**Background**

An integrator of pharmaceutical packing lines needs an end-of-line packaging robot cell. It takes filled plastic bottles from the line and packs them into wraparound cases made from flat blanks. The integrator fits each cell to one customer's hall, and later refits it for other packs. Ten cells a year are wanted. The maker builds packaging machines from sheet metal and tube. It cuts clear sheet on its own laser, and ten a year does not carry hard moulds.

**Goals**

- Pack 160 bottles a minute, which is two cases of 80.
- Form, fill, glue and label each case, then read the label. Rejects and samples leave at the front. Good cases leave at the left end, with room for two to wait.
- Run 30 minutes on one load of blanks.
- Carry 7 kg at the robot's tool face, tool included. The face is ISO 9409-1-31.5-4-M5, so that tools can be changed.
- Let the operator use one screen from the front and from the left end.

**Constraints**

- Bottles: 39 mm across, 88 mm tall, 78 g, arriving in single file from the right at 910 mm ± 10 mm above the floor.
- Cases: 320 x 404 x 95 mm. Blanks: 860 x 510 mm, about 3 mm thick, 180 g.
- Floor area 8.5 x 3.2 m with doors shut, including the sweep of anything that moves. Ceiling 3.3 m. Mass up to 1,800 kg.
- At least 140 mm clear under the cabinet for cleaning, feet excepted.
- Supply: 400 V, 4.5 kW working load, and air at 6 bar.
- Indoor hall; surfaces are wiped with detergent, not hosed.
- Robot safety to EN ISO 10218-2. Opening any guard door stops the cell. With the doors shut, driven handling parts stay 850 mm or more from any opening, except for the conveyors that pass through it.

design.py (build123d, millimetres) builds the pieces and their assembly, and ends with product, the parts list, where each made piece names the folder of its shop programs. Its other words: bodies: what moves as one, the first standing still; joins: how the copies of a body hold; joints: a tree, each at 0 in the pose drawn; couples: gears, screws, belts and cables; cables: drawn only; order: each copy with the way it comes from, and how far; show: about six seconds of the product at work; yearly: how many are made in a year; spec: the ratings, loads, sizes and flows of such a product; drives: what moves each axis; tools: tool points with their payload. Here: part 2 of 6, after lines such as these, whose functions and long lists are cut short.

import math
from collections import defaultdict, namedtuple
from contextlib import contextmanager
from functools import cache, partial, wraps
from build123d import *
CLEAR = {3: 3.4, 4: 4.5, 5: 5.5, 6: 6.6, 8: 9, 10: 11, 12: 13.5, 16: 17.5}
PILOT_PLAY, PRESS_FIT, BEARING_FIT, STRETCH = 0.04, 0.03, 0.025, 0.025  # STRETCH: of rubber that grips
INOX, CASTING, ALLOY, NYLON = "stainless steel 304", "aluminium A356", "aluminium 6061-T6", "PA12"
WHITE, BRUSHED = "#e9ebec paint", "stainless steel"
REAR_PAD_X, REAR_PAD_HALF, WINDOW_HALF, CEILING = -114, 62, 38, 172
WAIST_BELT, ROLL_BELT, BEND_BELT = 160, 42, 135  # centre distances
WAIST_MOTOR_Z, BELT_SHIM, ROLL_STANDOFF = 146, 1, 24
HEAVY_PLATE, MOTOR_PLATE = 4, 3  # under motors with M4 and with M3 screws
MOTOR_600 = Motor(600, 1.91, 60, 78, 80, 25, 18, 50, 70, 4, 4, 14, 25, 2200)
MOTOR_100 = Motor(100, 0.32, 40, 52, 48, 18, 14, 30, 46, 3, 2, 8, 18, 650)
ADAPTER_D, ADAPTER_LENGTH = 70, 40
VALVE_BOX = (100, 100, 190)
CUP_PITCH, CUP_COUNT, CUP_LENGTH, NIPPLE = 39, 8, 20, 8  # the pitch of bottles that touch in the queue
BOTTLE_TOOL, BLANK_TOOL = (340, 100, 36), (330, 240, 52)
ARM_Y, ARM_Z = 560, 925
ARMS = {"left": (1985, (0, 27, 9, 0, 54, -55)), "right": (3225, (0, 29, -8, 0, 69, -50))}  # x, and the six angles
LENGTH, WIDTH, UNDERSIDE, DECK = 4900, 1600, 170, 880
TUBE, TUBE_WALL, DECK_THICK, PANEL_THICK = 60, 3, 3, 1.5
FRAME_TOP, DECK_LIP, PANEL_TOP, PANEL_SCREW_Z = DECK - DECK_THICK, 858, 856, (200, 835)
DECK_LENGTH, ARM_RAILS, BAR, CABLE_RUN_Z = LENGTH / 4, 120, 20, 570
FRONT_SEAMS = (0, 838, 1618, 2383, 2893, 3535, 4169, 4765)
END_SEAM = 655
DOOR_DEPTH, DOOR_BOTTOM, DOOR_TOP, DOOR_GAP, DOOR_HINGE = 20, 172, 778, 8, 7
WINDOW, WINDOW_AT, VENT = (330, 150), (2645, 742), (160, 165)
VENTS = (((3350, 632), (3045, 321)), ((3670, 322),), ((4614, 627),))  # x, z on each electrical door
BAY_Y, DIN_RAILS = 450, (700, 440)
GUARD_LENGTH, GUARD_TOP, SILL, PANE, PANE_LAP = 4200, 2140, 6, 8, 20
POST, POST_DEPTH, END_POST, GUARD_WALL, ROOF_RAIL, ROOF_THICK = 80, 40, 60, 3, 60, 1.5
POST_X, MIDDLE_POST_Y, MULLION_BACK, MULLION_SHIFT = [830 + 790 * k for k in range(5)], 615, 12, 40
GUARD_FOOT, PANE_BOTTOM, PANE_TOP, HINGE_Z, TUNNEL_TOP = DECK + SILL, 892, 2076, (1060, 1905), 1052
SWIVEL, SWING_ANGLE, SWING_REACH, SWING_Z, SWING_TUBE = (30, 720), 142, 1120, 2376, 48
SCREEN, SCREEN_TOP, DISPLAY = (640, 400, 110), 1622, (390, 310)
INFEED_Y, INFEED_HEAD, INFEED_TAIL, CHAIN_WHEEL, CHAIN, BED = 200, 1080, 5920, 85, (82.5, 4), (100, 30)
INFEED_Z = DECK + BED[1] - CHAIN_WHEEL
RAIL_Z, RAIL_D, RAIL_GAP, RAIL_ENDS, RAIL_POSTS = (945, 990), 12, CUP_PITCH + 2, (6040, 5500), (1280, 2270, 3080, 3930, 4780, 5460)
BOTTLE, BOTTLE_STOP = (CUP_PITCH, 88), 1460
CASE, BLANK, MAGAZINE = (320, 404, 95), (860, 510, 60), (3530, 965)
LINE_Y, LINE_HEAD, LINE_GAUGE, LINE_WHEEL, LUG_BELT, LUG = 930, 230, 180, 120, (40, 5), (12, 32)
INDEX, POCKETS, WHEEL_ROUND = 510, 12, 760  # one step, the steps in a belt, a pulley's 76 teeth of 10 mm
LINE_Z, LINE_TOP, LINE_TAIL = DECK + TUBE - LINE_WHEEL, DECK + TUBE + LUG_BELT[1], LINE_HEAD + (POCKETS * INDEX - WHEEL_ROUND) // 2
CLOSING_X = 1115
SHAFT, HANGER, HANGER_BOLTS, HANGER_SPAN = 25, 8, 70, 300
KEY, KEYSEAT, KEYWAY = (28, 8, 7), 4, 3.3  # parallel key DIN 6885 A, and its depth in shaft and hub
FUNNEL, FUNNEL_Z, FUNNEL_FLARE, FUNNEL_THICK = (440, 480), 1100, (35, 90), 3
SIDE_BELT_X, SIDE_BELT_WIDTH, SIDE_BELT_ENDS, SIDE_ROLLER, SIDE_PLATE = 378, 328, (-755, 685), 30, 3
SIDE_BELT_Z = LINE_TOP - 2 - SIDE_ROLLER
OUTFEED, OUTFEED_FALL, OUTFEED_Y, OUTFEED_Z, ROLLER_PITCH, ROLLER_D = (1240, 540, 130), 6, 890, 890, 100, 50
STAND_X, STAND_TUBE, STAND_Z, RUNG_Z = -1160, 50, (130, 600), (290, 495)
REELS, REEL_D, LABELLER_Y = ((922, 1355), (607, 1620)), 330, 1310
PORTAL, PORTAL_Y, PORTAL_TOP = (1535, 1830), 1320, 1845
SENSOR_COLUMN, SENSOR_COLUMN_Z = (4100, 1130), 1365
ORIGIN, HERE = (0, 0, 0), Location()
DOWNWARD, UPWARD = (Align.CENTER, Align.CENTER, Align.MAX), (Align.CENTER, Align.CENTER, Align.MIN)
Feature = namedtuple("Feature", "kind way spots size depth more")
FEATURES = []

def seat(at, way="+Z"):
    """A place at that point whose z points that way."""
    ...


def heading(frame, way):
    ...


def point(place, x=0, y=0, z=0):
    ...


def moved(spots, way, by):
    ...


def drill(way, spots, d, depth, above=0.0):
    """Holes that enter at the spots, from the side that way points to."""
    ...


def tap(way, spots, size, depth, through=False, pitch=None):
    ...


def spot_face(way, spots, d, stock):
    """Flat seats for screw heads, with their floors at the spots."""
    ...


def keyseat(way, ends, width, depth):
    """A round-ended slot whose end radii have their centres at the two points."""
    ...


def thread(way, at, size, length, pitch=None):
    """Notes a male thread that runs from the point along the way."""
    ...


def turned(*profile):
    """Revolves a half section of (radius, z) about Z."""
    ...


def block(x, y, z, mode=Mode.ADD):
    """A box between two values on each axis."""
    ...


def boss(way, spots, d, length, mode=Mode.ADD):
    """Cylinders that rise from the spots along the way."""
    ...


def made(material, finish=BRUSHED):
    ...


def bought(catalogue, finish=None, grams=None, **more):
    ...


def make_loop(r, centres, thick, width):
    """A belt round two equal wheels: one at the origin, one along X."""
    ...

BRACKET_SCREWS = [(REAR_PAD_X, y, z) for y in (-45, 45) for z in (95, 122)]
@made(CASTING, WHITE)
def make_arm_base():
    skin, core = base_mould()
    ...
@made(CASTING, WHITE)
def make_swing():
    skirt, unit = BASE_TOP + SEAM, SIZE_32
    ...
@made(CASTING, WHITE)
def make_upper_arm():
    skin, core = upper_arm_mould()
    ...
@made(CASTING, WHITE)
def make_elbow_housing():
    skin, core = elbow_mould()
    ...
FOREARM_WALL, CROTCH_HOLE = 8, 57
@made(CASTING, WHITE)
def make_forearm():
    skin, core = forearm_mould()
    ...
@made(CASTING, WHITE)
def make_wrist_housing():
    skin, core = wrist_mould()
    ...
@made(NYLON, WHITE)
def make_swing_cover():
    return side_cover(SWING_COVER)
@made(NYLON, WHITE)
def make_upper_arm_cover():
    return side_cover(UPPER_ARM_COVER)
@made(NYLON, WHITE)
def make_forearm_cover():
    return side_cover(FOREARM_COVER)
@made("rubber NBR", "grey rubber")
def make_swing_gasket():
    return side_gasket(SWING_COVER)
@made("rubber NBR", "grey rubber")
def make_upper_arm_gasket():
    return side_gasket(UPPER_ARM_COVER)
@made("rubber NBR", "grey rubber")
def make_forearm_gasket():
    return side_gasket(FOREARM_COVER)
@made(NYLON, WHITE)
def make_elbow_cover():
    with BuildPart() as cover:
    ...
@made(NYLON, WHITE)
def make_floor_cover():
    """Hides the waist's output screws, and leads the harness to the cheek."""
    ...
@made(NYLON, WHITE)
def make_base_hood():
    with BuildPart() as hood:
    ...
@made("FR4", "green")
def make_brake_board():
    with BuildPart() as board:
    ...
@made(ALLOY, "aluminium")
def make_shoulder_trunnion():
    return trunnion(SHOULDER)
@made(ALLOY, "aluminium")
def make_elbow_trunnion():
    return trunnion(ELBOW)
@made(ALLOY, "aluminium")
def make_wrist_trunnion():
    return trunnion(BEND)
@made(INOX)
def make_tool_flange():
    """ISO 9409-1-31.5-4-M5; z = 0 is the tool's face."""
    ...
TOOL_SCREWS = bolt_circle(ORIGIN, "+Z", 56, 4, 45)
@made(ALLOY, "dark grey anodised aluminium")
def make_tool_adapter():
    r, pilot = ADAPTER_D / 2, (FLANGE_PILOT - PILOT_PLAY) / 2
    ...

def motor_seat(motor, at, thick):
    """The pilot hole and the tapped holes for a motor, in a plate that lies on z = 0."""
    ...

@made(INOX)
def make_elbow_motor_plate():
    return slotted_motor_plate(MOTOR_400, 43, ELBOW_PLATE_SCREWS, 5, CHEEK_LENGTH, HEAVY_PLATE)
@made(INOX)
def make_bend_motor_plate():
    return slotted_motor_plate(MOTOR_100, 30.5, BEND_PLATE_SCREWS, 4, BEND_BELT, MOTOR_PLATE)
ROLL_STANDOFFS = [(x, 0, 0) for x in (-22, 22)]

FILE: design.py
@made(INOX)
def make_roll_motor_plate():
    with BuildPart() as plate:
        with BuildSketch():
            with Locations((0, -8)):
                Trapezoid(56, ROLL_BELT + 29, 85, align=(Align.CENTER, Align.MIN))
            with Locations((0, -4)):
                SlotCenterToCenter(10, 20, rotation=90, mode=Mode.SUBTRACT)
            with Locations(*ROLL_STANDOFFS):
                SlotCenterToCenter(2, CLEAR[3], rotation=90, mode=Mode.SUBTRACT)
        extrude(amount=MOTOR_PLATE)
        motor_seat(MOTOR_100, (0, ROLL_BELT, 0), MOTOR_PLATE)
    return plate.part


def folded(path, thick, span, plane=Plane.XZ, radius=None):
    """Sheet along a path of corners in the plane, its metal to the left; it runs over the span along the plane's normal."""
    radius, path = radius or thick, [Vector(p) for p in path]
    ways = [(b - a).normalized() for a, b in zip(path, path[1:])]
    lefts = [Vector(-way.Y, way.X) for way in ways]
    shifts = [lefts[0], *[(a + b) / (1 + a.dot(b)) for a, b in zip(lefts, lefts[1:])], lefts[-1]]
    other = [p + shift * thick for p, shift in zip(path, shifts)]
    face = Face(Wire.make_polygon(path + other[::-1]))
    for k in range(1, len(path) - 1):
        outer, inner = (path[k], other[k]) if ways[k - 1].cross(ways[k]).Z > 0 else (other[k], path[k])
        for corner, r in ((outer, radius + thick), (inner, radius)):
            face = face.fillet_2d(r, [min(face.vertices(), key=lambda v: (Vector(v) - corner).length)])
    extrude(plane.offset(span[0]) * face, span[1] - span[0], dir=plane.z_dir)


@made(INOX)
def make_waist_motor_bracket():
    back, top, motor = REAR_PAD_X - BELT_SHIM, WAIST_MOTOR_Z + HEAVY_PLATE, (-WAIST_BELT, 0, WAIST_MOTOR_Z)
    with BuildPart() as bracket:
        folded([(back, 85), (back, top), (-WAIST_BELT - 34, top)], HEAVY_PLATE, (-53, 53))
        boss("-X", moved(BRACKET_SCREWS, "-X", BELT_SHIM), CLEAR[5], HEAVY_PLATE, Mode.SUBTRACT)
        boss("-X", [(back, 0, 106)], 24, HEAVY_PLATE, Mode.SUBTRACT)
        motor_seat(MOTOR_600, motor, HEAVY_PLATE)
    return bracket.part


@made(INOX)
def make_belt_shim():
    """Under the waist motor's bracket: its thickness sets the belt's tension, and without it the belt is slack. x runs across, y up."""
    (_, _, low), (_, _, high) = BRACKET_SCREWS[:2]
    with BuildPart() as shim:
        with BuildSketch():
            with Locations((0, (low + high) / 2)):
                RectangleRounded(14, high - low + 16, 3)
            with Locations((0, low), (0, high)):
                Circle(CLEAR[5] / 2, mode=Mode.SUBTRACT)
        extrude(amount=BELT_SHIM)
    return shim.part


def make_panel_device(size, pitch, shank, head):
    """A device that goes through a panel, with a nut behind; head: its half section from the panel's face outward."""
    with BuildPart() as device:
        turned((0, -shank), (size / 2, -shank), (size / 2, 0), *head, (0, head[-1][1]))
        thread("-Z", ORIGIN, size, shank, pitch)
    return device.part


@bought("rubber blanking plug 57", "grey rubber", material="rubber")
def make_blanking_plug():
    r = CROTCH_HOLE / 2 * (1 + STRETCH)
    with BuildPart() as plug:
        turned((0, 0), (r - 3, 0), (r - 3, -6), (r, -6), (r, 0), (r + 4, 0), (r + 2, 2), (0, 2))
    return plug.part


# ---------------------------------------------------------------- tools and valve box
BOTTLE_CUPS = [(CUP_PITCH * (k - 1.5), 0, BOTTLE_TOOL[2]) for k in range(CUP_COUNT)]
BLANK_CUPS = [(x, y, BLANK_TOOL[2]) for x in (-135, 0, 135) for y in (-90, 90)]
BOTTLE_HOSE, BLANK_HOSE = (45, 88, 0), (-105, 0, 0)
BOTTLE_PORTS = [(x, 0, 0) for x in (-58, 85, 115, 145, 175)]


def vacuum_ports(cups, depth):
    """Barbed nipples for the cups, and sunk holes for the adapter's screws."""
    boss("+Z", cups, NIPPLE, 6)
    with Locations(*moved(cups, "+Z", 6)):
        Cone(NIPPLE / 2 + 0.7, NIPPLE / 2 - 0.6, 2.5, align=UPWARD)
    boss("-Z", moved(cups, "+Z", 8.5), 4, depth + 8.5, Mode.SUBTRACT)
    boss("+Z", TOOL_SCREWS, CLEAR[5], 10, Mode.SUBTRACT)
    boss("+Z", moved(TOOL_SCREWS, "+Z", 10), 10, 60, Mode.SUBTRACT)


@made(NYLON, "white plastic")
def make_bottle_tool():
    """A manifold with one gallery over its row of cups."""
    length, width, height = BOTTLE_TOOL
    middle, gallery = (BOTTLE_CUPS[0][0] + BOTTLE_CUPS[-1][0]) / 2, height / 2
    with BuildPart() as tool:
        with BuildSketch():
            with Locations((middle, 0)):
                RectangleRounded(length, width, 8)
            SlotCenterPoint((BOTTLE_HOSE[0], BOTTLE_HOSE[1] / 2), BOTTLE_HOSE[:2], 32)
        extrude(amount=height)
        with BuildSketch(Plane.XY.offset(height)):
            with Locations((middle + 62, 28), (middle + 62, -28)):
                RectangleRounded(length - 140, 32, 5)
        extrude(amount=5 - height, mode=Mode.SUBTRACT)
        boss("-Z", BOTTLE_PORTS, 12, 10)
        boss("-Z", [BOTTLE_HOSE], 28, 24)
        boss("+X", [(BOTTLE_CUPS[0][0] - 4, 0, gallery)], 12, CUP_PITCH * (CUP_COUNT - 1) + 8, Mode.SUBTRACT)
        boss("+Y", [(BOTTLE_HOSE[0], 0, gallery)], 10, BOTTLE_HOSE[1], Mode.SUBTRACT)
        boss("-Z", moved([BOTTLE_HOSE], "+Z", gallery + 6), 14, gallery + 30, Mode.SUBTRACT)
        boss("-Z", BOTTLE_PORTS, 6, 10, Mode.SUBTRACT)
        vacuum_ports(BOTTLE_CUPS, gallery)
    return tool.part


@made(NYLON, "#9aa0a0 plastic")
def make_blank_tool():
    """A vacuum chamber over six cups."""
    length, width, height = BLANK_TOOL
    with BuildPart() as tool:
        with BuildSketch():
            RectangleRounded(length, width, 12)
        extrude(amount=height)
        with BuildSketch(Plane.XY.offset(4)):
            RectangleRounded(length - 8, width - 8, 8)
            Circle(ADAPTER_D / 2 + 4, mode=Mode.SUBTRACT)
            with GridLocations(180, 90, 2, 2):
                SlotOverall(90, 4, mode=Mode.SUBTRACT)
        extrude(amount=height - 8, mode=Mode.SUBTRACT)
        boss("-Z", [BLANK_HOSE], 28, 16)
        boss("-Z", moved([BLANK_HOSE], "+Z", 4), 20, 20, Mode.SUBTRACT)
        vacuum_ports(BLANK_CUPS, 4)
    return tool.part


@bought("bellows suction cup 32 mm, silicone", "dark grey rubber", material="silicone")
def make_suction_cup():
    neck = NIPPLE / 2 * (1 - STRETCH)
    with BuildPart() as cup:
        turned((neck, 0), (9, 0), (9, 5), (15, 9), (9, 13), (16, CUP_LENGTH - 1), (16, CUP_LENGTH), (14, CUP_LENGTH), (6, 13), (11, 9), (neck, 6))
    return cup.part


def make_device(width, depth, height, r=3):
    """The case of a bought device, standing on z = 0."""
    with BuildPart() as case:
        with BuildSketch():
            RectangleRounded(width, depth, r)
        extrude(amount=height)
    return case.part


@bought("valve terminal 24 V with two vacuum ejectors, check valves and vacuum switches, enclosed", "#dcdcde plastic", 1100)
def make_valve_box():
    depth, width, height = VALVE_BOX
    with BuildPart() as box:
        with BuildSketch():
            RectangleRounded(depth, width, 8)
            with Locations((-18, width / 2), (-34, width / 2)):
                Rectangle(3, 4, mode=Mode.SUBTRACT)
        extrude(amount=height)
    return box.part


def plate(thick, *corners, r=4):
    """Flat sheet inside those corners, lying on z = 0."""
    with BuildSketch() as outline:
        Polygon(*corners, align=None)
        fillet(outline.vertices(), r)
    extrude(outline.sketch, thick, dir=(0, 0, 1))


def oblong_plate(x, y, thick, r=3):
    with BuildPart() as sheet:
        plate(thick, (x[0], y[0]), (x[1], y[0]), (x[1], y[1]), (x[0], y[1]), r=r)
    return sheet.part


@made("aluminium 5052-H32", "aluminium")
def make_valve_box_plate():
    return oblong_plate((0, 112), (0, 130), 4)


# ---------------------------------------------------------------- stock sections, sawn; each runs along Z
def sawn(length, **section):
    FEATURES.append(Feature("saw", "+Z", [ORIGIN], section, length, {}))
    kind, wall = section["type"], section.get("wall")
    with BuildPart() as bar:
        with BuildSketch():
            if kind in ("round", "tube"):
                Circle(section["d"] / 2)
            elif kind == "box":
                RectangleRounded(section["w"], section["h"], section["r"])
                RectangleRounded(section["w"] - 2 * wall, section["h"] - 2 * wall, section["r"] - wall, mode=Mode.SUBTRACT)
            else:
                Rectangle(section["w"], section["h"], align=Align.MIN if kind == "angle" else Align.CENTER)
            if kind == "tube":
                Circle(section["d"] / 2 - wall, mode=Mode.SUBTRACT)
            if kind == "angle":
                with Locations((wall, wall)):
                    Rectangle(section["w"], section["h"], align=Align.MIN, mode=Mode.SUBTRACT)
        extrude(amount=length)
    return bar.part


def box_tube(length, w=TUBE, h=TUBE, wall=TUBE_WALL):
    return sawn(length, type="box", w=w, h=h, wall=wall, r=wall + 1)


def flat_bar(length, w, h):
    return sawn(length, type="rect", w=w, h=h)


# ---------------------------------------------------------------- frame
UPRIGHT = FRAME_TOP - UNDERSIDE - 2 * TUBE


@made(INOX)
def make_front_top_rail():
    return box_tube(LENGTH)


@made(INOX)
def make_rear_top_rail():
    return box_tube(LENGTH)


@made(INOX)
def make_front_bottom_rail():
    return box_tube(LENGTH)


@made(INOX)
def make_rear_bottom_rail():
    return box_tube(LENGTH)


@made(INOX)
def make_upright():
    return box_tube(UPRIGHT)


@made(INOX)
def make_end_rail():
    return box_tube(WIDTH - 2 * TUBE)


@made(INOX)
def make_cross_rail():
    return box_tube(WIDTH - 2 * TUBE)


@made(INOX)
def make_floor_rail():
    return box_tube(WIDTH - 2 * TUBE)


@made(INOX)
def make_arm_rail():
    return box_tube(WIDTH - 2 * TUBE)


@made(INOX)
def make_upper_bay_rail():
    return box_tube(DECK_LENGTH - 1.5 * TUBE)


@made(INOX)
def make_lower_bay_rail():
    return box_tube(DECK_LENGTH + TUBE / 2)


def make_levelling_foot(size, pad, height):
    with BuildPart() as foot:
        turned((0, 0), (pad / 2, 0), (pad / 2, 10), (0.3 * pad, 20), (size / 2 + 3, 24), (size / 2, 30), (size / 2, height), (0, height))
        thread("-Z", (0, 0, height), size, height - 40)
        plate(4, (0, -18), (0.9 * pad, -14), (0.9 * pad, 14), (0, 18), r=10)
        boss("+Z", [(0.72 * pad, 0, 0)], 13, 4, Mode.SUBTRACT)
    return foot.part


FOOT_PLATE = 20


@made(INOX)
def make_foot_plate():
    with BuildPart() as pad:
        add(oblong_plate((-60, 60), (-21, 21), FOOT_PLATE, 4))
        tap("+Z", [(0, 0, FOOT_PLATE)], 20, FOOT_PLATE, through=True)
    return pad.part


@made(INOX)
def make_chain_bar():
    """Carries the infeed chain's return run."""
    return sawn(INFEED_Y, type="round", d=BAR)


@made(INOX)
def make_cable_bar():
    """The cables that run along the cabinet are tied to it."""
    return sawn(BAY_Y - TUBE + 10, type="round", d=BAR)


def floor_sheet(x, y):
    """Shuts the cabinet from below; its front and rear edges are folded up."""
    with BuildPart() as sheet:
        folded([(y[0], 20), (y[0], 0), (y[1], 0), (y[1], 20)], PANEL_THICK, x, Plane.YZ)
    return sheet.part


FLOOR_Y, BAY_FLOOR_X = (TUBE + 2, WIDTH - TUBE - 2), (3 * DECK_LENGTH - TUBE + 2, LENGTH - 10)


@made(INOX)
def make_outfeed_floor():
    return floor_sheet((10, DECK_LENGTH - 2), FLOOR_Y)


@made(INOX)
def make_loading_floor():
    return floor_sheet((DECK_LENGTH + 2, 2 * DECK_LENGTH - 2), FLOOR_Y)


@made(INOX)
def make_front_bay_floor():
    return floor_sheet(BAY_FLOOR_X, (FLOOR_Y[0], BAY_Y - 12))


@made(INOX)
def make_rear_bay_floor():
    return floor_sheet(BAY_FLOOR_X, (BAY_Y + TUBE + 2, FLOOR_Y[1]))


@bought("weld-on earth stud M6, stainless, with ring lug, toothed washer and nut", BRUSHED, material=INOX)
def make_earth_stud():
    return make_spun((0, 0), (7, 0), (7, 4), (5, 4), (5, 10), (3, 10), (3, 16), (0, 16))


def hanger(reach, take_up=0):
    """Hangs from a cross rail's side and carries a bearing or a gear motor; the shaft at the origin, the rail reach away along X."""
    with BuildPart() as sheet:
        plate(HANGER, (-52, -52), (52, -52), (reach, -2), (reach, 50), (-52, 50), r=2)
        with BuildSketch():
            if take_up:
                SlotCenterToCenter(take_up, SHAFT + 9)
                with GridLocations(HANGER_BOLTS, HANGER_BOLTS, 2, 2):
                    SlotCenterToCenter(take_up, CLEAR[8])
            else:
                Circle((SHAFT + 9) / 2)
        extrude(amount=HANGER, mode=Mode.SUBTRACT)
    return sheet.part


HEAD_REACH, TAIL_REACH, INFEED_REACH = LINE_HEAD - TUBE, ARMS["right"][0] - ARM_RAILS - TUBE / 2 - LINE_TAIL, DECK_LENGTH - TUBE / 2 - INFEED_HEAD


@made(INOX)
def make_head_hanger():
    return hanger(HEAD_REACH)


@made(INOX)
def make_motor_hanger():
    return hanger(HEAD_REACH)


@made(INOX)
def make_tail_hanger():
    return hanger(TAIL_REACH, 10)


@made(INOX)
def make_infeed_hanger():
    return hanger(INFEED_REACH)


@made(ALLOY, "aluminium")
def make_arm_plate():
    return flat_bar(300, 260, ARM_Z - DECK)


# ---------------------------------------------------------------- deck, panels and doors
def slots(spots, length, width, z, thick):
    with BuildSketch(Plane.XY.offset(z)) as outline:
        with Locations(*spots):
            RectangleRounded(length, width, 4)
    extrude(outline.sketch, thick, mode=Mode.SUBTRACT)


BELT_LANES = (LINE_Y - LINE_GAUGE / 2, LINE_Y + LINE_GAUGE / 2)


def deck(k, *openings):
    """A quarter of the deck, with a lip down at the front and rear, and slots for the wheels that rise through it."""
    with BuildPart() as sheet:
        folded([(0, DECK_LIP), (0, FRAME_TOP), (WIDTH, FRAME_TOP), (WIDTH, DECK_LIP)], DECK_THICK, (k * DECK_LENGTH + 0.5, (k + 1) * DECK_LENGTH - 0.5), Plane.YZ)
        for spots, length, width in openings:
            slots(spots, length, width, FRAME_TOP, DECK_THICK)
    return sheet.part


@made(INOX)
def make_outfeed_deck():
    return deck(0, ([(LINE_HEAD - 15, y) for y in BELT_LANES], 276, 52), ([(INFEED_HEAD, INFEED_Y)], 170, 92))


@made(INOX)
def make_loading_deck():
    return deck(1)


@made(INOX)
def make_forming_deck():
    return deck(2, ([(LINE_TAIL + 15, y) for y in BELT_LANES], 276, 52))


@made(INOX)
def make_infeed_deck():
    return deck(3)


def panel(width):
    """Lies on the frame at y = 0 and folds under its bottom rail."""
    with BuildPart() as sheet:
        folded([(18, UNDERSIDE), (0, UNDERSIDE), (0, PANEL_TOP)], PANEL_THICK, (2, width - 2), Plane.YZ)
    return sheet.part


@made(INOX)
def make_first_front_panel():
    return panel(FRONT_SEAMS[1])


@made(INOX)
def make_corner_panel():
    return panel(LENGTH - FRONT_SEAMS[7])


@made(INOX)
def make_rear_panel():
    return panel(DECK_LENGTH)


@made(INOX)
def make_fascia():
    return oblong_plate((FRONT_SEAMS[4] + 2, FRONT_SEAMS[7] - 2), (DOOR_TOP + 4, PANEL_TOP), PANEL_THICK)


@made(INOX)
def make_near_end_panel():
    return oblong_plate((0, END_SEAM - 2), (UNDERSIDE, FRAME_TOP), PANEL_THICK)


@made(INOX)
def make_far_end_panel():
    return oblong_plate((END_SEAM + 2, WIDTH), (UNDERSIDE, FRAME_TOP), PANEL_THICK)


@made(INOX)
def make_infeed_end_panel():
    with BuildPart() as sheet:
        add(oblong_plate((0, WIDTH), (UNDERSIDE, FRAME_TOP), PANEL_THICK))
        slots([(INFEED_Y, INFEED_Z - CHAIN_WHEEL - 2)], 96, 20, 0, PANEL_THICK)
    return sheet.part


def tray(width, height, depth, thick=PANEL_THICK):
    """A face on z = 0 with four flanges toward +Z."""
    for plane, across, along in ((Plane.XZ, width / 2, height / 2), (Plane.YZ, height / 2, width / 2)):
        folded([(-across, depth), (-across, 0), (across, 0), (across, depth)], thick, (2 * thick - along, along - 2 * thick), plane)


# Each door: its two edges, its top, the side of its hinges, and how far it opens.
Door = namedtuple("Door", "left right top hinged swing")
HINGE_ROOM = DOOR_GAP + DOOR_HINGE
WINDOW_DOOR = Door(FRONT_SEAMS[3] + HINGE_ROOM, FRONT_SEAMS[4] - DOOR_GAP, PANEL_TOP, -1, 140)
SERVICE_DOORS = (Door(FRONT_SEAMS[1] + HINGE_ROOM, FRONT_SEAMS[2] - DOOR_GAP, PANEL_TOP - 4, -1, 176),
    Door(FRONT_SEAMS[2] + DOOR_GAP, FRONT_SEAMS[3] - HINGE_ROOM, PANEL_TOP - 4, 1, 140))
BAY_DOORS = (Door(FRONT_SEAMS[4] + DOOR_GAP, FRONT_SEAMS[5] - HINGE_ROOM, DOOR_TOP, 1, 140),
    Door(FRONT_SEAMS[5] + HINGE_ROOM, FRONT_SEAMS[6] - DOOR_GAP, DOOR_TOP, -1, 140), Door(FRONT_SEAMS[6] + DOOR_GAP, FRONT_SEAMS[7] - HINGE_ROOM, DOOR_TOP, 1, 176))


def door_place(door):
    return seat(((door.left + door.right) / 2, -DOOR_DEPTH, (DOOR_BOTTOM + door.top) / 2), "+Y")


def cabinet_door(door, openings=(), size=None):
    with BuildPart() as sheet:
        tray(door.right - door.left, door.top - DOOR_BOTTOM, DOOR_DEPTH)
        if openings:
            slots([point(door_place(door).inverse(), x, 0, z)[:2] for x, z in openings], *size, 0, PANEL_THICK)
    return sheet.part


@made(INOX)
def make_left_service_door():
    return cabinet_door(SERVICE_DOORS[0])


@made(INOX)
def make_right_service_door():
    return cabinet_door(SERVICE_DOORS[1])


# Quarter-turn lock: z = 0 on the door's face, the cam behind the upright.
QUARTER_TURN, LOCK_SHANK, LOCK_GRIP, CAM = "quarter-turn lock 22 mm with key insert, detents and adjustable grip", 16, DOOR_DEPTH + TUBE + 0.3, (45, 18, 3)


@bought(QUARTER_TURN, "black plastic", 35)
def make_lock_housing():
    with BuildPart() as housing:
        turned((6.05, -LOCK_SHANK), (11, -LOCK_SHANK), (11, 0), (14, 0), (14, 4), (10, 7), (8.05, 7), (8.05, 2), (6.05, 2))
        thread("-Z", ORIGIN, 22, LOCK_SHANK, 1.5)
    return housing.part


@bought(QUARTER_TURN, BRUSHED, material=INOX)
def make_lock_spindle():
    with BuildPart() as spindle:
        turned((0, -LOCK_GRIP), (6, -LOCK_GRIP), (6, -LOCK_SHANK - 2), (8, -LOCK_SHANK - 2), (8, -LOCK_SHANK - 0.1), (6, -LOCK_SHANK - 0.1), (6, 2.1), (8, 2.1), (8, 6),
            (0, 6))
        block((-4, 4), (-4, 4), (-LOCK_GRIP - CAM[2], -LOCK_GRIP))
        block((-1, 1), (-6, 6), (3, 6), Mode.SUBTRACT)
        tap("-Z", [(0, 0, -LOCK_GRIP - CAM[2])], 5, 10)
    return spindle.part


@bought("cam 45 mm with 8 mm square, for a quarter-turn lock", BRUSHED, material=INOX)
def make_lock_cam():
    with BuildPart() as cam:
        plate(CAM[2], (-9, -CAM[1] / 2), (CAM[0], -CAM[1] / 2), (CAM[0], CAM[1] / 2), (-9, CAM[1] / 2), r=6)
        block((-4.15, 4.15), (-4.15, 4.15), (0, CAM[2]), Mode.SUBTRACT)
    return cam.part


@made(INOX)
def make_window_door():
    return cabinet_door(WINDOW_DOOR, [WINDOW_AT], WINDOW)


@made(INOX)
def make_controller_door():
    return cabinet_door(BAY_DOORS[0], VENTS[0], (125, 125))


@made(INOX)
def make_isolator_door():
    return cabinet_door(BAY_DOORS[1], VENTS[1], (125, 125))


@made(INOX)
def make_drive_door():
    return cabinet_door(BAY_DOORS[2], VENTS[2], (125, 125))


@made("acrylic", "clear")
def make_door_window():
    return oblong_plate((-WINDOW[0] / 2 - 30, WINDOW[0] / 2 + 30), (-WINDOW[1] / 2 - 10, WINDOW[1] / 2 + 10), 5)


@made(INOX)
def make_door_pull():
    with BuildPart() as pull:
        folded([(0, -16), (0, 0), (-32, 0)], 2, (-140, 140), Plane.YZ)
    return pull.part


@bought("filter fan 24 V 5 W, 125 mm cut-out, IP54", "white plastic", 450)
def make_vent():
    with BuildPart() as vent:
        add(make_device(*VENT, 16, 6))
        with Locations((0, -12, 16)):
            with GridLocations(1, 14, 1, 8):
                Box(VENT[0] - 26, 3, 4, mode=Mode.SUBTRACT)
        add(make_device(124, 124, 45, 6).moved(Pos(0, 0, -45)))
        boss("+Z", [(0, 0, -45)], 116, 40, Mode.SUBTRACT)
    return vent.part


def make_hinge_half(moving, leaf):
    """Half of a three-knuckle hinge about Z, with its leaf as (x, y) ranges."""
    middle, ends = [(-14.8, 14.8)], [(-30, -15), (15, 30)]
    with BuildPart() as half:
        block(*leaf, (-30, 30))
        for low, high in ends if moving else middle:
            boss("+Z", [(0, 0, low - 0.2)], 10.6, high - low + 0.4, Mode.SUBTRACT)
        for low, high in middle if moving else ends:
            boss("+Z", [(0, 0, low)], 10, high - low)
        boss("+Z", [(0, 0, -30)], 5.3 if moving else 5, 60, Mode.SUBTRACT if moving else Mode.ADD)
    return half.part


# ---------------------------------------------------------------- guard
POST_HEIGHT, BAY = GUARD_TOP - GUARD_FOOT, POST_X[1] - POST_X[0]
FRONT_SILL_X, INFEED_SILL_Y = 600, 340
REAR_DOOR, END_DOOR = BAY - POST / 2 - 9, MIDDLE_POST_Y - POST / 2 - 144
WIDE_DOOR, NARROW_DOOR = REAR_DOOR + MULLION_SHIFT, REAR_DOOR - MULLION_SHIFT


@made(INOX)
def make_front_sill():
    return flat_bar(GUARD_LENGTH - FRONT_SILL_X, TUBE, SILL)


@made(INOX)
def make_rear_sill():
    return flat_bar(GUARD_LENGTH - POST, TUBE, SILL)


@made(INOX)
def make_outfeed_sill():
    return flat_bar(WIDTH, POST, SILL)


@made(INOX)
def make_infeed_sill():
    return flat_bar(WIDTH - TUBE - INFEED_SILL_Y, TUBE, SILL)


@made(INOX)
def make_near_corner_post():
    return box_tube(POST_HEIGHT, POST, POST, GUARD_WALL)


@made(INOX)
def make_far_corner_post():
    return box_tube(POST_HEIGHT, POST, POST, GUARD_WALL)


@made(INOX)
def make_end_post():
    return box_tube(POST_HEIGHT, END_POST, END_POST, GUARD_WALL)


@made(INOX)
def make_pane_post():
    return box_tube(POST_HEIGHT, POST, POST_DEPTH, GUARD_WALL)


@made(INOX)
def make_cable_post():
    return box_tube(POST_HEIGHT, POST, POST_DEPTH, GUARD_WALL)


@made(INOX)
def make_hinge_post():
    return box_tube(POST_HEIGHT, POST, POST_DEPTH, GUARD_WALL)


@made(INOX)
def make_side_post():
    """A fixed pane on one side, a door on the other."""
    return box_tube(POST_HEIGHT, POST, POST_DEPTH, GUARD_WALL)


@made(INOX)
def make_mullion():
    return box_tube(POST_HEIGHT - ROOF_RAIL, POST, POST_DEPTH, GUARD_WALL)


def roof_rail(length):
    return box_tube(length, POST_DEPTH, ROOF_RAIL, GUARD_WALL)


@made(INOX)
def make_single_roof_rail():
    return roof_rail(BAY - POST)


@made(INOX)
def make_double_roof_rail():
    return roof_rail(2 * BAY - POST)


@made(INOX)
def make_short_roof_rail():
    return roof_rail(GUARD_LENGTH - END_POST - POST_X[4] - POST / 2)


@made(INOX)
def make_roof_beam():
    return roof_rail(WIDTH - 2 * POST_DEPTH)


@made(INOX)
def make_near_outfeed_lintel():
    return box_tube(MIDDLE_POST_Y - 1.5 * POST, wall=GUARD_WALL)


@made(INOX)
def make_far_outfeed_lintel():
    return box_tube(WIDTH - MIDDLE_POST_Y - 1.5 * POST)


@made(INOX)
def make_near_infeed_lintel():
    return box_tube(MIDDLE_POST_Y - POST / 2 - END_POST, wall=GUARD_WALL)


@made(INOX)
def make_far_infeed_lintel():
    return box_tube(WIDTH - MIDDLE_POST_Y - POST / 2 - END_POST, wall=GUARD_WALL)


def roof_sheet(left, right):
    return oblong_plate((left + 0.5, right - 0.5), (0, WIDTH), ROOF_THICK)


@made(INOX)
def make_outfeed_roof():
    return roof_sheet(0, POST_X[1])


@made(INOX)
def make_middle_roof():
    return roof_sheet(POST_X[1], POST_X[3])


@made(INOX)
def make_infeed_roof():
    return roof_sheet(POST_X[3], GUARD_LENGTH)


def pane(width, notch=None):
    """x across, y up from the floor; a notch (from, to) lets a conveyor through."""
    gate = [(notch[0], PANE_BOTTOM), (notch[0], TUNNEL_TOP), (notch[1], TUNNEL_TOP), (notch[1], PANE_BOTTOM)] if notch else []
    with BuildPart() as sheet:
        plate(PANE, (0, PANE_BOTTOM), *gate, (width, PANE_BOTTOM), (width, PANE_TOP), (0, PANE_TOP))
    return sheet.part


PANE_WIDTH, PANE_START = BAY - POST + 2 * PANE_LAP, POST - PANE_LAP
FAR_PANE_Y = MIDDLE_POST_Y + POST / 2 - PANE_LAP
SMOKED = "#2a2b2f plastic"


@made("acrylic", "clear")
def make_rear_guard_door():
    return pane(REAR_DOOR)


@made("acrylic", "clear")
def make_wide_guard_door():
    return pane(WIDE_DOOR)


@made("acrylic", "clear")
def make_narrow_guard_door():
    return pane(NARROW_DOOR)


@made("acrylic", SMOKED)
def make_end_door():
    return pane(END_DOOR)


@made("acrylic", "clear")
def make_rear_pane():
    return pane(PANE_WIDTH)


@made("acrylic", "clear")
def make_side_belt_pane():
    return pane(PANE_WIDTH, [SIDE_BELT_X - PANE_START + side * (SIDE_BELT_WIDTH / 2 + 14) for side in (-1, 1)])


@made("acrylic", "clear")
def make_narrow_pane():
    return pane(GUARD_LENGTH - END_POST - POST_X[4] - POST / 2 + 2 * PANE_LAP)


@made("acrylic", SMOKED)
def make_outfeed_pane():
    return pane(WIDTH - PANE_START - FAR_PANE_Y, (30, 540))


@made("acrylic", "clear")
def make_near_infeed_pane():
    start = END_POST - PANE_LAP
    return pane(MIDDLE_POST_Y - POST / 2 + PANE_LAP - start, (INFEED_Y - start - 90, INFEED_Y - start + 90))


@made("acrylic", "clear")
def make_far_infeed_pane():
    return pane(WIDTH - END_POST + PANE_LAP - FAR_PANE_Y)


def make_spun(*profile):
    with BuildPart() as part:
        turned(*profile)
    return part.part


def make_stop_collar():
    with BuildPart() as collar:
        add(make_device(56, 68, 6, 26))
        boss("+Z", [ORIGIN], 34, 12)
    return collar.part


# ---------------------------------------------------------------- screen arm
ELBOW_D, ELBOW_LEG, ELBOW_SOCKET, SWIVEL_HEIGHT, COUPLING_HEIGHT = 60, 100, 55, 95, 60
SWIVEL_Z = GUARD_TOP + ROOF_THICK


@bought("support arm swivel for 48 mm tube, with friction ring, adjustable stops and clamp screws", BRUSHED, material=INOX)
def make_swivel_base():
    with BuildPart() as base:
        add(make_device(58, 130, 8, 10))
        boss("+Z", [ORIGIN], 58, 40)
        boss("+Z", [(0, 0, 8)], 48.1, 32, Mode.SUBTRACT)
        boss("+Z", [ORIGIN], 36, 8, Mode.SUBTRACT)
    return base.part


@bought("support arm swivel for 48 mm tube, with friction ring, adjustable stops and clamp screws", BRUSHED, material=INOX)
def make_swivel_collar():
    with BuildPart() as collar:
        turned((18, 8), (24, 8), (24, 40.2), (36, 40.2), (36, SWIVEL_HEIGHT), (SWING_TUBE / 2, SWIVEL_HEIGHT), (SWING_TUBE / 2, 50), (18, 50))
    return collar.part


@bought("support arm elbow for 48 mm tube, with clamp screws", BRUSHED, 1100)
def make_tube_elbow():
    """Its legs run from the origin along +X and -Z."""
    bend = ELBOW_LEG - ELBOW_SOCKET - 5
    with BuildPart() as elbow:
        with BuildSketch(Plane.YZ.offset(bend)):
            Circle(ELBOW_D / 2 - 1)
            Circle(20, mode=Mode.SUBTRACT)
        revolve(axis=Axis((bend, 0, -bend), (0, -1, 0)), revolution_arc=90)
        for way in ("+X", "-Z"):
            boss(way, moved([ORIGIN], way, bend), ELBOW_D, ELBOW_LEG - bend)
            boss(way, moved([ORIGIN], way, bend), 40, ELBOW_LEG - bend, Mode.SUBTRACT)
            boss(way, moved([ORIGIN], way, ELBOW_LEG - ELBOW_SOCKET), SWING_TUBE, ELBOW_SOCKET, Mode.SUBTRACT)
    return elbow.part


@bought("support arm housing coupling for 48 mm tube, with clamp screws", BRUSHED, 950)
def make_screen_coupling():
    return make_spun((20, 0), (44, 0), (44, 22), (32, COUPLING_HEIGHT - 10), (32, COUPLING_HEIGHT), (SWING_TUBE / 2, COUPLING_HEIGHT), (SWING_TUBE / 2, 15), (20, 15))


@made(INOX)
def make_swivel_plate():
    """Under the lintel: it takes the swivel's bolts to the tube's side walls."""
    return oblong_plate((2 - TUBE / 2, TUBE / 2 - 2), (-63, 63), 8)


@made(INOX)
def make_coupling_plate():
    """Spreads the screen's weight along the housing's top flange."""
    return oblong_plate((-200, 200), (8 - SCREEN[2] / 2, 35), 5)


def swing_tube(length):
    return sawn(length, type="tube", d=SWING_TUBE, wall=4)


@made(INOX)
def make_riser_tube():
    return swing_tube(SWING_Z - ELBOW_LEG + ELBOW_SOCKET - SWIVEL_Z - 50)


@made(INOX)
def make_reach_tube():
    return swing_tube(SWING_REACH - 2 * (ELBOW_LEG - ELBOW_SOCKET))


@made(INOX)
def make_drop_tube():
    return swing_tube(SWING_Z - ELBOW_LEG + ELBOW_SOCKET - SCREEN_TOP - 15)


DISPLAY_AT, BUTTONS = (-5, 8), ((255, 65), (255, 8), (255, -50), (-255, -130))


@made(INOX)
def make_screen_housing():
    with BuildPart() as sheet:
        tray(*SCREEN, 2)
        slots([DISPLAY_AT], DISPLAY[0] - 44, DISPLAY[1] - 44, 0, 2)
    return sheet.part


@made(INOX)
def make_screen_back():
    with BuildPart() as sheet:
        tray(SCREEN[0] - 4, SCREEN[1] - 4, 22, 2)
    return sheet.part


@made("acetal (POM)", "#24508f plastic")
def make_screen_grip():
    return flat_bar(SCREEN[1] + 16, 40, 50)


PANEL_PC = "touch panel PC, 15 inch, 24 V 30 W"


@bought(PANEL_PC, "aluminium", 3200)
def make_panel_case():
    with BuildPart() as case:
        add(make_device(*DISPLAY, 12))
        block((-178, 178), (-122, 142), (10, 12), Mode.SUBTRACT)
        block((24 - DISPLAY[0] / 2, DISPLAY[0] / 2 - 24), (24 - DISPLAY[1] / 2, DISPLAY[1] / 2 - 24), (-50, 0))
    return case.part


@bought(PANEL_PC, "#3c4652 plastic", 40)
def make_display_frame():
    with BuildPart() as frame:
        block((-178, 178), (-122, 142), (10, 12))
        block((-162, 162), (-106, 126), (10, 12), Mode.SUBTRACT)
    return frame.part


@bought(PANEL_PC, "#c9d8ec plastic", 300)
def make_display():
    with BuildPart() as glass:
        block((-162, 162), (-106, 126), (10, 12))
    return glass.part


# ---------------------------------------------------------------- infeed
BED_START, BED_END = INFEED_HEAD + 100, INFEED_TAIL - 100
RAIL_START, POST_WIDTH = BED_START + 20, 26


@made(INOX)
def make_infeed_bed():
    return box_tube(BED_END - BED_START, *BED)


@made(INOX)
def make_lower_guide_rail():
    return sawn(RAIL_ENDS[0] - RAIL_START, type="round", d=RAIL_D)


@made(INOX)
def make_upper_guide_rail():
    return sawn(RAIL_ENDS[1] - RAIL_START, type="round", d=RAIL_D)


@made(INOX)
def make_rail_post():
    """x runs outward from the chain's middle, y up from the floor."""
    rail, side = RAIL_GAP / 2 + RAIL_D, BED[0] / 2
    fingers = [corner for z in RAIL_Z[::-1] for corner in ((side + 4, z + 6), (rail, z + 6), (rail, z - 6), (side + 4, z - 6))]
    with BuildPart() as post:
        plate(12, (side, DECK + 2), (side + POST_WIDTH, DECK + 2), (side + POST_WIDTH, RAIL_Z[1] + 22), (side + 4, RAIL_Z[1] + 22), *fingers, (side + 4, DECK + 42),
            (side, DECK + 36), r=1.5)
    return post.part


@made(INOX)
def make_tail_plate():
    """The idler's axle at the origin."""
    start, r = LENGTH + 10 - INFEED_TAIL, CHAIN_WHEEL + 6
    with BuildPart() as sheet:
        with BuildSketch():
            Circle(r)
            with Locations((start, -r)):
                Rectangle(-start, r + CHAIN_WHEEL - BED[1] - 0.5, align=Align.MIN)
                Rectangle(RAIL_POSTS[-1] - LENGTH - 20, r + CHAIN_WHEEL, align=Align.MIN)
            with Locations((RAIL_POSTS[-1] + 20 - INFEED_TAIL, 0)):
                Rectangle(INFEED_TAIL - RAIL_POSTS[-1] - 20, CHAIN_WHEEL, align=Align.MIN)
            with Locations((start / 2 - 70, -40)):
                SlotOverall(-start - 260, 40, mode=Mode.SUBTRACT)
        extrude(amount=SIDE_PLATE)
    return sheet.part


def make_wheel(r, width, bore_d):
    """A sprocket or pulley with a hub, a thin web and two guide rings; z = 0 is its middle. Its teeth are left off"""
    hub, lane = bore_d / 2 + 14, width / 2 + 0.2
    half = [(bore_d / 2, lane), (hub, lane), (hub, 4), (r - 12, 4), (r - 12, lane + 2), (r + 3, lane + 2), (r + 3, lane), (r, lane)]
    return make_spun(*half, *[(radius, -z) for radius, z in half[::-1]])


def make_gear_motor(flange, gear, motor, worm):
    """Its flange on z = 0, its shaft toward +Z; a worm gear's motor stands off to the side."""
    with BuildPart() as case:
        add(make_device(flange, flange, 14, 8).moved(Pos(0, 0, -14)))
        boss("-Z", [(0, 0, -14)], gear[0], gear[1])
        if worm:
            boss("-X", [(0, -40, -14 - gear[1] / 2)], 60, 90)
            boss("-X", [(-70, -40, -14 - gear[1] / 2)], *motor)
        else:
            add(make_device(motor[0], motor[0], motor[1], 8).moved(Pos(0, 0, -14 - gear[1] - motor[1])))
        boss("-Z", [ORIGIN], 44.2, 60, Mode.SUBTRACT)
    return case.part


@bought("white HDPE bottle 39 x 88, filled", "white plastic", 78, prop=True)
def make_bottle():
    r, height = BOTTLE[0] / 2 - 0.1, BOTTLE[1]
    return make_spun((0, 0), (r - 2, 0), (r, 2), (r, height - 22), (r - 5, height - 16), (r - 5, height - 14), (r - 2, height - 14), (r - 2, height), (0, height))


@made("acetal (POM)", "white plastic")
def make_guide_block():
    return flat_bar(95, 170, 50)


@made("acetal (POM)", "white plastic")
def make_pick_guide():
    return flat_bar(640, 15, 45)


@made("acetal (POM)", "white plastic")
def make_guide_post():
    return flat_bar(135, 20, 25)


@made(INOX)
def make_bottle_stop():
    """Reaches over the chain between the two guide rails' heights."""
    with BuildPart() as stop:
        folded([(INFEED_Y + 110, DECK), (INFEED_Y + 70, DECK), (INFEED_Y + 70, 966), (INFEED_Y - 18, 966)][::-1], 3, (BOTTLE_STOP - 60, BOTTLE_STOP), Plane.YZ)
    return stop.part


# ---------------------------------------------------------------- case transfer and stations
SLIDE_START, SLIDE_END, SHAFT_LENGTH = LINE_HEAD + 135, LINE_TAIL - 135, HANGER_SPAN + 2 * (HANGER + 34)

KEY_Z = ((SHAFT_LENGTH - LINE_GAUGE) / 2, (SHAFT_LENGTH + LINE_GAUGE) / 2, SHAFT_LENGTH - 4 - KEY[0] / 2)  # two pulleys and the gear motor


@made(INOX)
def make_transfer_shaft():
    with BuildPart() as shaft:
        turned((0, 0), (SHAFT / 2 - 1, 0), (SHAFT / 2, 1), (SHAFT / 2, SHAFT_LENGTH - 1), (SHAFT / 2 - 1, SHAFT_LENGTH), (0, SHAFT_LENGTH))
        for z in KEY_Z:
            keyseat("+X", [(SHAFT / 2, 0, z + side * (KEY[0] - KEY[1]) / 2) for side in (-1, 1)], KEY[1], KEYSEAT)
    return shaft.part

@bought("parallel key DIN 6885 A 8 x 7 x 28, stainless", BRUSHED, material=INOX)
def make_parallel_key():
    with BuildPart() as bar:
        with BuildSketch():
            SlotOverall(KEY[0] + 0.02, KEY[1] + 0.02, rotation=90)
        extrude(amount=KEY[2])
    return bar.part


def make_worm_output():
    """The worm gear's output shaft, with its key."""
    with BuildPart() as shaft:
        turned((0, -60), (22, -60), (22, 0), (SHAFT / 2, 0), (SHAFT / 2, 106), (0, 106))
        block((0, SHAFT / 2 + KEY[2] - KEYSEAT), (-KEY[1] / 2, KEY[1] / 2), (28, 98))
    return shaft.part


def make_keyed(hub, z):
    """A hub with the keyway for that key."""
    with BuildPart() as part:
        add(hub())
        block((0, SHAFT / 2 + KEYWAY), (-KEY[1] / 2 - 0.02, KEY[1] / 2 + 0.02), z, Mode.SUBTRACT)
    return part.part


@made(INOX)
def make_slide_rail():
    return box_tube(SLIDE_END - SLIDE_START, LUG_BELT[0], TUBE)


def on_belt(s):
    """The place on the lug belt that lies s from the head pulley along the upper run."""
    run, half = LINE_TAIL - LINE_HEAD, WHEEL_ROUND / 2
    back, s = divmod(s % (POCKETS * INDEX), run + half)
    return Pos(run * back, 0) * Rot(0, 0, 180 * back) * Pos(min(s, run), 0) * Rot(0, 0, -180 * max(s - run, 0) / half) * Pos(0, LINE_WHEEL)


@bought(f"toothed belt AT10, 40 wide, {POCKETS * INDEX} long, steel-corded polyurethane, with welded lugs and a pin joint", "white plastic", 1900, material="TPU")
def make_lug_belt():
    """A pair of lugs makes each pocket; they raise the end walls of the blank that is pushed down between them. Its teeth are left off"""
    width, thick = LUG_BELT
    with BuildPart() as belt:
        add(make_loop(LINE_WHEEL, LINE_TAIL - LINE_HEAD, thick, width))
        with Locations(*[on_belt(CLOSING_X - LINE_HEAD + k * INDEX + side * (CASE[0] + LUG[0] + 2) / 2) * Pos(0, 1) for k in range(POCKETS) for side in (1, -1)]):
            Box(LUG[0], thick + LUG[1] - 1, width, align=(Align.CENTER, Align.MIN, Align.MIN))
    return belt.part


@made(INOX)
def make_discharge_skid():
    """The last lug pushes the case down its slope until it tips onto the rollers; y up from the floor."""
    heel, toe = LINE_HEAD + 100, 10
    with BuildPart() as skid:
        plate(8, (toe, GUARD_FOOT + 4), (POST + 6, GUARD_FOOT + 4), (POST + 6, DECK), (heel, DECK), (heel, LINE_TOP - 4), (LINE_HEAD + 10, LINE_TOP - 2),
            (toe, LINE_TOP - 28), r=2)
    return skid.part


FLANGE_BEARING = "flange bearing UCF205, stainless, sealed, with clamp collar"


@bought(FLANGE_BEARING, BRUSHED, 600)
def make_bearing_housing():
    with BuildPart() as housing:
        add(make_device(95, 95, 14, 12))
        boss("+Z", [ORIGIN], 70, 27)
        boss("+Z", [ORIGIN], 40.1, 27, Mode.SUBTRACT)
    return housing.part


# Guided cylinders: bore, stroke; the plate's face on z = 0, pushing toward +Z.
Slide = namedtuple("Slide", "bore stroke width height")
PRESS, APPLICATOR, PUSHER, LIFT = Slide(25, 75, 92, 42), Slide(25, 50, 92, 42), Slide(25, 300, 92, 42), Slide(32, 75, 112, 48)
SLIDE_Z, PUSHER_Z, SLIDE_PLATE, AIR = 982, 1010, 12, 0.6  # the pusher's pad passes over the lugs


def slide_body(slide):
    return -SLIDE_PLATE - 2, -SLIDE_PLATE - 2 - slide.stroke - 40


def slide_rods(slide, z):
    return [(x * (slide.width / 2 - 13), 0, z) for x in (1, -1)]


def make_slide_body(slide):
    front, back = slide_body(slide)
    with BuildPart() as body:
        block((-slide.width / 2, slide.width / 2), (-slide.height / 2, slide.height / 2), (back, front))
        boss("+Z", slide_rods(slide, back), 16.1, front - back, Mode.SUBTRACT)
        boss("+Z", [(0, 0, back + 18)], slide.bore + 0.1, slide.stroke + 10, Mode.SUBTRACT)
        boss("+Z", [(0, 0, back + 18)], 12.1, front - back, Mode.SUBTRACT)
    return body.part


def make_slide_rods(slide):
    front, back = slide_body(slide)
    with BuildPart() as rods:
        block((1 - slide.width / 2, slide.width / 2 - 1), (2 - slide.height / 2, slide.height / 2 - 2), (-SLIDE_PLATE, 0))
        boss("+Z", slide_rods(slide, back), 16, -SLIDE_PLATE - back)
        boss("+Z", [(0, 0, back + 18)], 12, -SLIDE_PLATE - back - 18)
        boss("+Z", [(0, 0, back + 18)], slide.bore, 10)
    return rods.part


def hat(height, length):
    with BuildPart() as sheet:
        folded([(-85, 0), (-50, 0), (-50, height - 3), (50, height - 3), (50, 0), (85, 0)], 3, (-length / 2, length / 2))
    return sheet.part


@made(INOX)
def make_press_stand():
    return hat(SLIDE_Z - PRESS.height / 2 - DECK, 80)


@made(INOX)
def make_pusher_stand():
    return hat(PUSHER_Z - PUSHER.height / 2 - DECK, 300)


PAD, PAD_SCREWS, PAD_SINK, GALLERY_X = (56, 15), 18, 4, 16


def work_pad(length):
    """Its face toward -Y, with the screws' heads sunk in it."""
    add(flat_bar(length, *PAD))
    spot_face("-Y", [(0, PAD_SINK - PAD[1] / 2, length / 2 + side * PAD_SCREWS) for side in (1, -1)], 11, PAD_SINK)


@made("acetal (POM)", "white plastic")
def make_press_plate():
    with BuildPart() as pad:
        work_pad(280)
    return pad.part


@made("acetal (POM)", "white plastic")
def make_label_pad():
    """Holds the label by vacuum: the tube pushes into the gallery's mouth."""
    with BuildPart() as pad:
        work_pad(100)
        drill("-Z", [(GALLERY_X, 0, 0)], 6, 60)
        with Locations((GALLERY_X, 0, 60)):
            Cone(3, 0, 3, align=UPWARD, mode=Mode.SUBTRACT)  # the drill's point
        drill("-Y", [(GALLERY_X, -PAD[1] / 2, z) for z in (25, 40, 55)], 2.5, PAD[1] / 2)
    return pad.part


@made(INOX)
def make_closing_frame():
    """Its wall lays the lid over as the case comes in; then its window comes down round the case and wipes the lid's flaps down."""
    flare, rise = FUNNEL_FLARE
    slant, lean = math.hypot(flare, rise), math.degrees(math.atan2(rise, flare))
    setback = 2 * FUNNEL_THICK * math.tan(math.radians(lean / 2))
    with BuildPart() as sheet:
        for plane, turn, across, along in ((Plane.XZ, 90, FUNNEL[0] / 2, FUNNEL[1] / 2), (Plane.YZ, 0, FUNNEL[1] / 2, FUNNEL[0] / 2)):
            half = along - setback
            folded([(-across - flare, rise), (-across, 0), (across, 0), (across + flare, rise)], FUNNEL_THICK, (-half, half), plane)
            for side in (0, 180):
                wall = Rot(0, 0, turn + side) * Pos(0, across, 0) * Rot(lean, 0, 0)
                extrude(wall * Face(Wire.make_polygon([(-half, 12), (half, 12), (half + flare - 2, slant), (2 - half - flare, slant)])), FUNNEL_THICK,
                    dir=heading(wall, "+Z"))
        slots([(0, 0)], CASE[0] + 8, CASE[1] + 6, 0, FUNNEL_THICK)
    return sheet.part


LIFT_AT = (FUNNEL[0] / 2 - 10, BLANK[1] / 2 + 35)  # from the case's middle: behind the open flaps


@made(INOX)
def make_closing_arm():
    edge = CASE[1] / 2 + 6 - LIFT_AT[1]
    with BuildPart() as sheet:
        plate(8, (-280, edge), (45, edge), (45, 24), (-45, 24), (-60, edge + 55), (-280, edge + 28))
    return sheet.part


def angle_bracket(foot, height, width, thick=3):
    """Its upright's outer face on y = 0, its foot toward +Y."""
    with BuildPart() as sheet:
        folded([(0, height), (0, 0), (foot, 0)], thick, (-width / 2, width / 2), Plane.YZ)
    return sheet.part


@made(INOX)
def make_lift_bracket():
    return angle_bracket(60, FUNNEL_Z - DECK - 100, LIFT.width, 5)


@made(INOX)
def make_station_bracket():
    return angle_bracket(45, 130, 70)


ROTARY_SIDE = 58
ROTARY_Z = LINE_TOP - 4 - ROTARY_SIDE / 2  # all of a folder lies under the passing case


@made(INOX)
def make_folder_bracket():
    return angle_bracket(45, ROTARY_Z + ROTARY_SIDE / 2 - DECK, 70)


ROTARY = "pneumatic vane actuator, 90 degrees, 6 N m at 6 bar, with cushions and end sensors"


@bought(ROTARY, "aluminium", 600)
def make_rotary_case():
    with BuildPart() as case:
        add(make_device(ROTARY_SIDE, ROTARY_SIDE, 60, 6))
        boss("+Z", [(0, 0, 14)], 30.1, 46, Mode.SUBTRACT)
    return case.part


@bought(ROTARY, BRUSHED, 380)
def make_rotary_shaft():
    """With a flat at its end for the paddle."""
    with BuildPart() as shaft:
        boss("+Z", [(0, 0, 14)], 30, 48)
        boss("+Z", [(0, 0, 62)], 20, 70)
        block((-10, 10), (5, 10), (72, 132), Mode.SUBTRACT)
    return shaft.part


@made(INOX)
def make_folder_paddle():
    return oblong_plate((-12, 88), (0, 200), 3)


@made(INOX)
def make_forming_guide():
    """Raises a side wall of the blank that is pushed down past its flared top."""
    with BuildPart() as sheet:
        folded([(30, 150), (0, 110), (0, 0), (45, 0)], 3, (-CASE[0] / 2, CASE[0] / 2), Plane.YZ)
    return sheet.part


@made(INOX)
def make_magazine_plate():
    return oblong_plate((-BLANK[0] / 2 - 14, BLANK[0] / 2 + 14), (-BLANK[1] / 2 - 14, BLANK[1] / 2 + 14), 3)


@made(INOX)
def make_magazine_angle():
    return sawn(225, type="angle", w=30, h=30, wall=3)


@made(INOX)
def make_column_foot():
    return oblong_plate((-30, 30), (-70, 70), 8)


@made(INOX)
def make_sensor_column():
    return box_tube(SENSOR_COLUMN_Z - DECK - 8, 40, 80, GUARD_WALL)


@made(INOX)
def make_portal_leg():
    return box_tube(PORTAL_TOP - DECK - 8 - 40, 40, 40, GUARD_WALL)


@made(INOX)
def make_portal_beam():
    return box_tube(PORTAL[1] - PORTAL[0] + 140, 40, 40, GUARD_WALL)


@made(INOX)
def make_labeller_mast():
    (x0, z0), (x1, z1) = REELS
    with BuildPart() as sheet:
        plate(8, (560, DECK + 8), (820, DECK + 8), (820, z0 - 90), (x0 + 40, z0 - 40), (x0 + 40, z0 + 40), (820, z0 + 90), (x1 + 50, z1 + 45), (560, z1 + 45), r=3)
    return sheet.part


@made(INOX)
def make_labeller_foot():
    return oblong_plate((540, 840), (-14, 90), 8)


REEL = "label unwinder with 330 mm reel and friction brake"


@bought(REEL, "white plastic", 2400)
def make_label_reel():
    r = REEL_D / 2
    return make_spun((20.1, 12), (r, 12), (r, 15), (r - 25, 15), (r - 25, 75), (r, 75), (r, 78), (20.1, 78))


@bought(REEL, BRUSHED, 900)
def make_reel_spindle():
    return make_spun((0, 0), (32, 0), (32, 11.8), (20, 11.8), (20, 78.2), (72, 78.2), (72, 84), (0, 88))


def make_carton(length, width, height, lid=True):
    with BuildPart() as carton:
        Box(length, width, height, align=UPWARD)
        if not lid:
            block((3 - length / 2, length / 2 - 3), (3 - width / 2, width / 2 - 3), (3, height), Mode.SUBTRACT)
    return carton.part


# ---------------------------------------------------------------- side belt
def side_belt_plate(side):
    """Its inner face on x = 0; a foot folds outward on the deck, and the overhang is deeper."""
    near, far = SIDE_BELT_ENDS
    top, low = LINE_TOP - 6, DECK - 24
    with BuildPart() as sheet:
        with BuildSketch(Plane.YZ):
            Polygon((near, SIDE_BELT_Z - 26), (near + 110, low), (-10, low), (-10, DECK + 6), (far + 26, DECK + 6), (far + 26, top), (near, top), align=None)
            with Locations((near, SIDE_BELT_Z)):
                Circle(26)
                SlotCenterToCenter(14, CLEAR[8], mode=Mode.SUBTRACT)  # the belt's take-up
        extrude(amount=SIDE_PLATE, dir=(side, 0, 0))
        folded([(0, top), (0, DECK), (side * 35, DECK)][::side], SIDE_PLATE, (-far - 26, -80))
    return sheet.part


@made(INOX)
def make_left_belt_plate():
    return side_belt_plate(-1)


@made(INOX)
def make_right_belt_plate():
    return side_belt_plate(1)


@made(INOX)
def make_slider_bed():
    top, half = LINE_TOP - 2, SIDE_BELT_WIDTH / 2
    with BuildPart() as sheet:
        folded([(half, top - 34), (half, top), (-half, top), (-half, top - 34)], SIDE_PLATE, (-SIDE_BELT_ENDS[1] + 45, -SIDE_BELT_ENDS[0] - 45))
    return sheet.part


def make_roller_axle(d, length, shell):
    with BuildPart() as axle:
        boss("+Z", [(0, 0, -length / 2)], d, length)
        boss("+Z", [(0, 0, -shell / 2), (0, 0, shell / 2 - 14)], 2 * d, 14)
        boss("+Z", [(0, 0, -shell / 2 - 1.7), (0, 0, shell / 2)], d + 4, 1.7)
    return axle.part


def make_roller_shell(d, length, axle):
    r, half, hub = d / 2, length / 2, axle + 0.05
    return make_spun((hub, -half), (r, -half), (r, half), (hub, half), (hub, half - 14), (r - 2, half - 14), (r - 2, 14 - half), (hub, 14 - half))


def tunnel(width, low, top, length):
    with BuildPart() as sheet:
        folded([(-width / 2, low), (-width / 2, top - 5), (width / 2, top - 5), (width / 2, low)], 5, (0, length), Plane.YZ)
    return sheet.part


@made("acrylic", "clear")
def make_side_belt_tunnel():
    return tunnel(SIDE_BELT_WIDTH + 2 * SIDE_PLATE, DECK + 5, TUNNEL_TOP + 4, 220)


# ---------------------------------------------------------------- outfeed; x runs up the slope to the cabinet, z = 0 is the rails' top
ROLLER_X = [-70 - ROLLER_PITCH * k for k in range(12)]
ROLLER_Z, ROLLER_AXLE, TUNNEL_GAP, TUNNEL_LENGTH = 3 - ROLLER_D / 2, 10, 70, 760


def outfeed_rail(side):
    length, width, height = OUTFEED
    with BuildPart() as sheet:
        folded([(side * width / 2, 0), (side * width / 2, -height), (side * (width / 2 - 30), -height)][::-side], 3, (-length, 0), Plane.YZ)
        boss("+Y", [(x, side * (width / 2 - 1.5) - 1.5, ROLLER_Z) for x in range(-45, 40 - length, -ROLLER_PITCH // 4)], ROLLER_AXLE + 0.3, 3, Mode.SUBTRACT)
    return sheet.part


@made(INOX)
def make_near_outfeed_rail():
    return outfeed_rail(-1)


@made(INOX)
def make_far_outfeed_rail():
    return outfeed_rail(1)


@made(INOX)
def make_end_stop():
    length, width, height = OUTFEED
    with BuildPart() as sheet:
        folded([(22 - length, -width / 2), (-4 - length, -width / 2), (-4 - length, width / 2), (22 - length, width / 2)], 3, (-height, 22), Plane.XY)
    return sheet.part


@made(INOX)
def make_outfeed_bracket():
    return angle_bracket(40, 70, 50)


@made("acrylic", "clear")
def make_outfeed_tunnel():
    return tunnel(OUTFEED[1], -62, 140, TUNNEL_LENGTH)


@made(INOX)
def make_stand_leg():
    return box_tube(STAND_Z[1] - STAND_Z[0], STAND_TUBE, STAND_TUBE, GUARD_WALL)


@made(INOX)
def make_stand_rung():
    return sawn(OUTFEED[1] - 2 * STAND_TUBE, type="tube", d=30, wall=2)


@made(INOX)
def make_leg_plug():
    with BuildPart() as plug:
        add(oblong_plate((-STAND_TUBE / 2, STAND_TUBE / 2), (-STAND_TUBE / 2, STAND_TUBE / 2), FOOT_PLATE, 4))
        tap("+Z", [(0, 0, FOOT_PLATE)], 16, FOOT_PLATE, through=True)
    return plug.part


@made(INOX)
def make_stand_gusset():
    """y up from the leg's top."""
    with BuildPart() as sheet:
        plate(3, (-22, -70), (22, -70), (22, -50), (85, 40), (85, 72), (-50, 58), (-50, 10), (-22, -50), r=6)
    return sheet.part
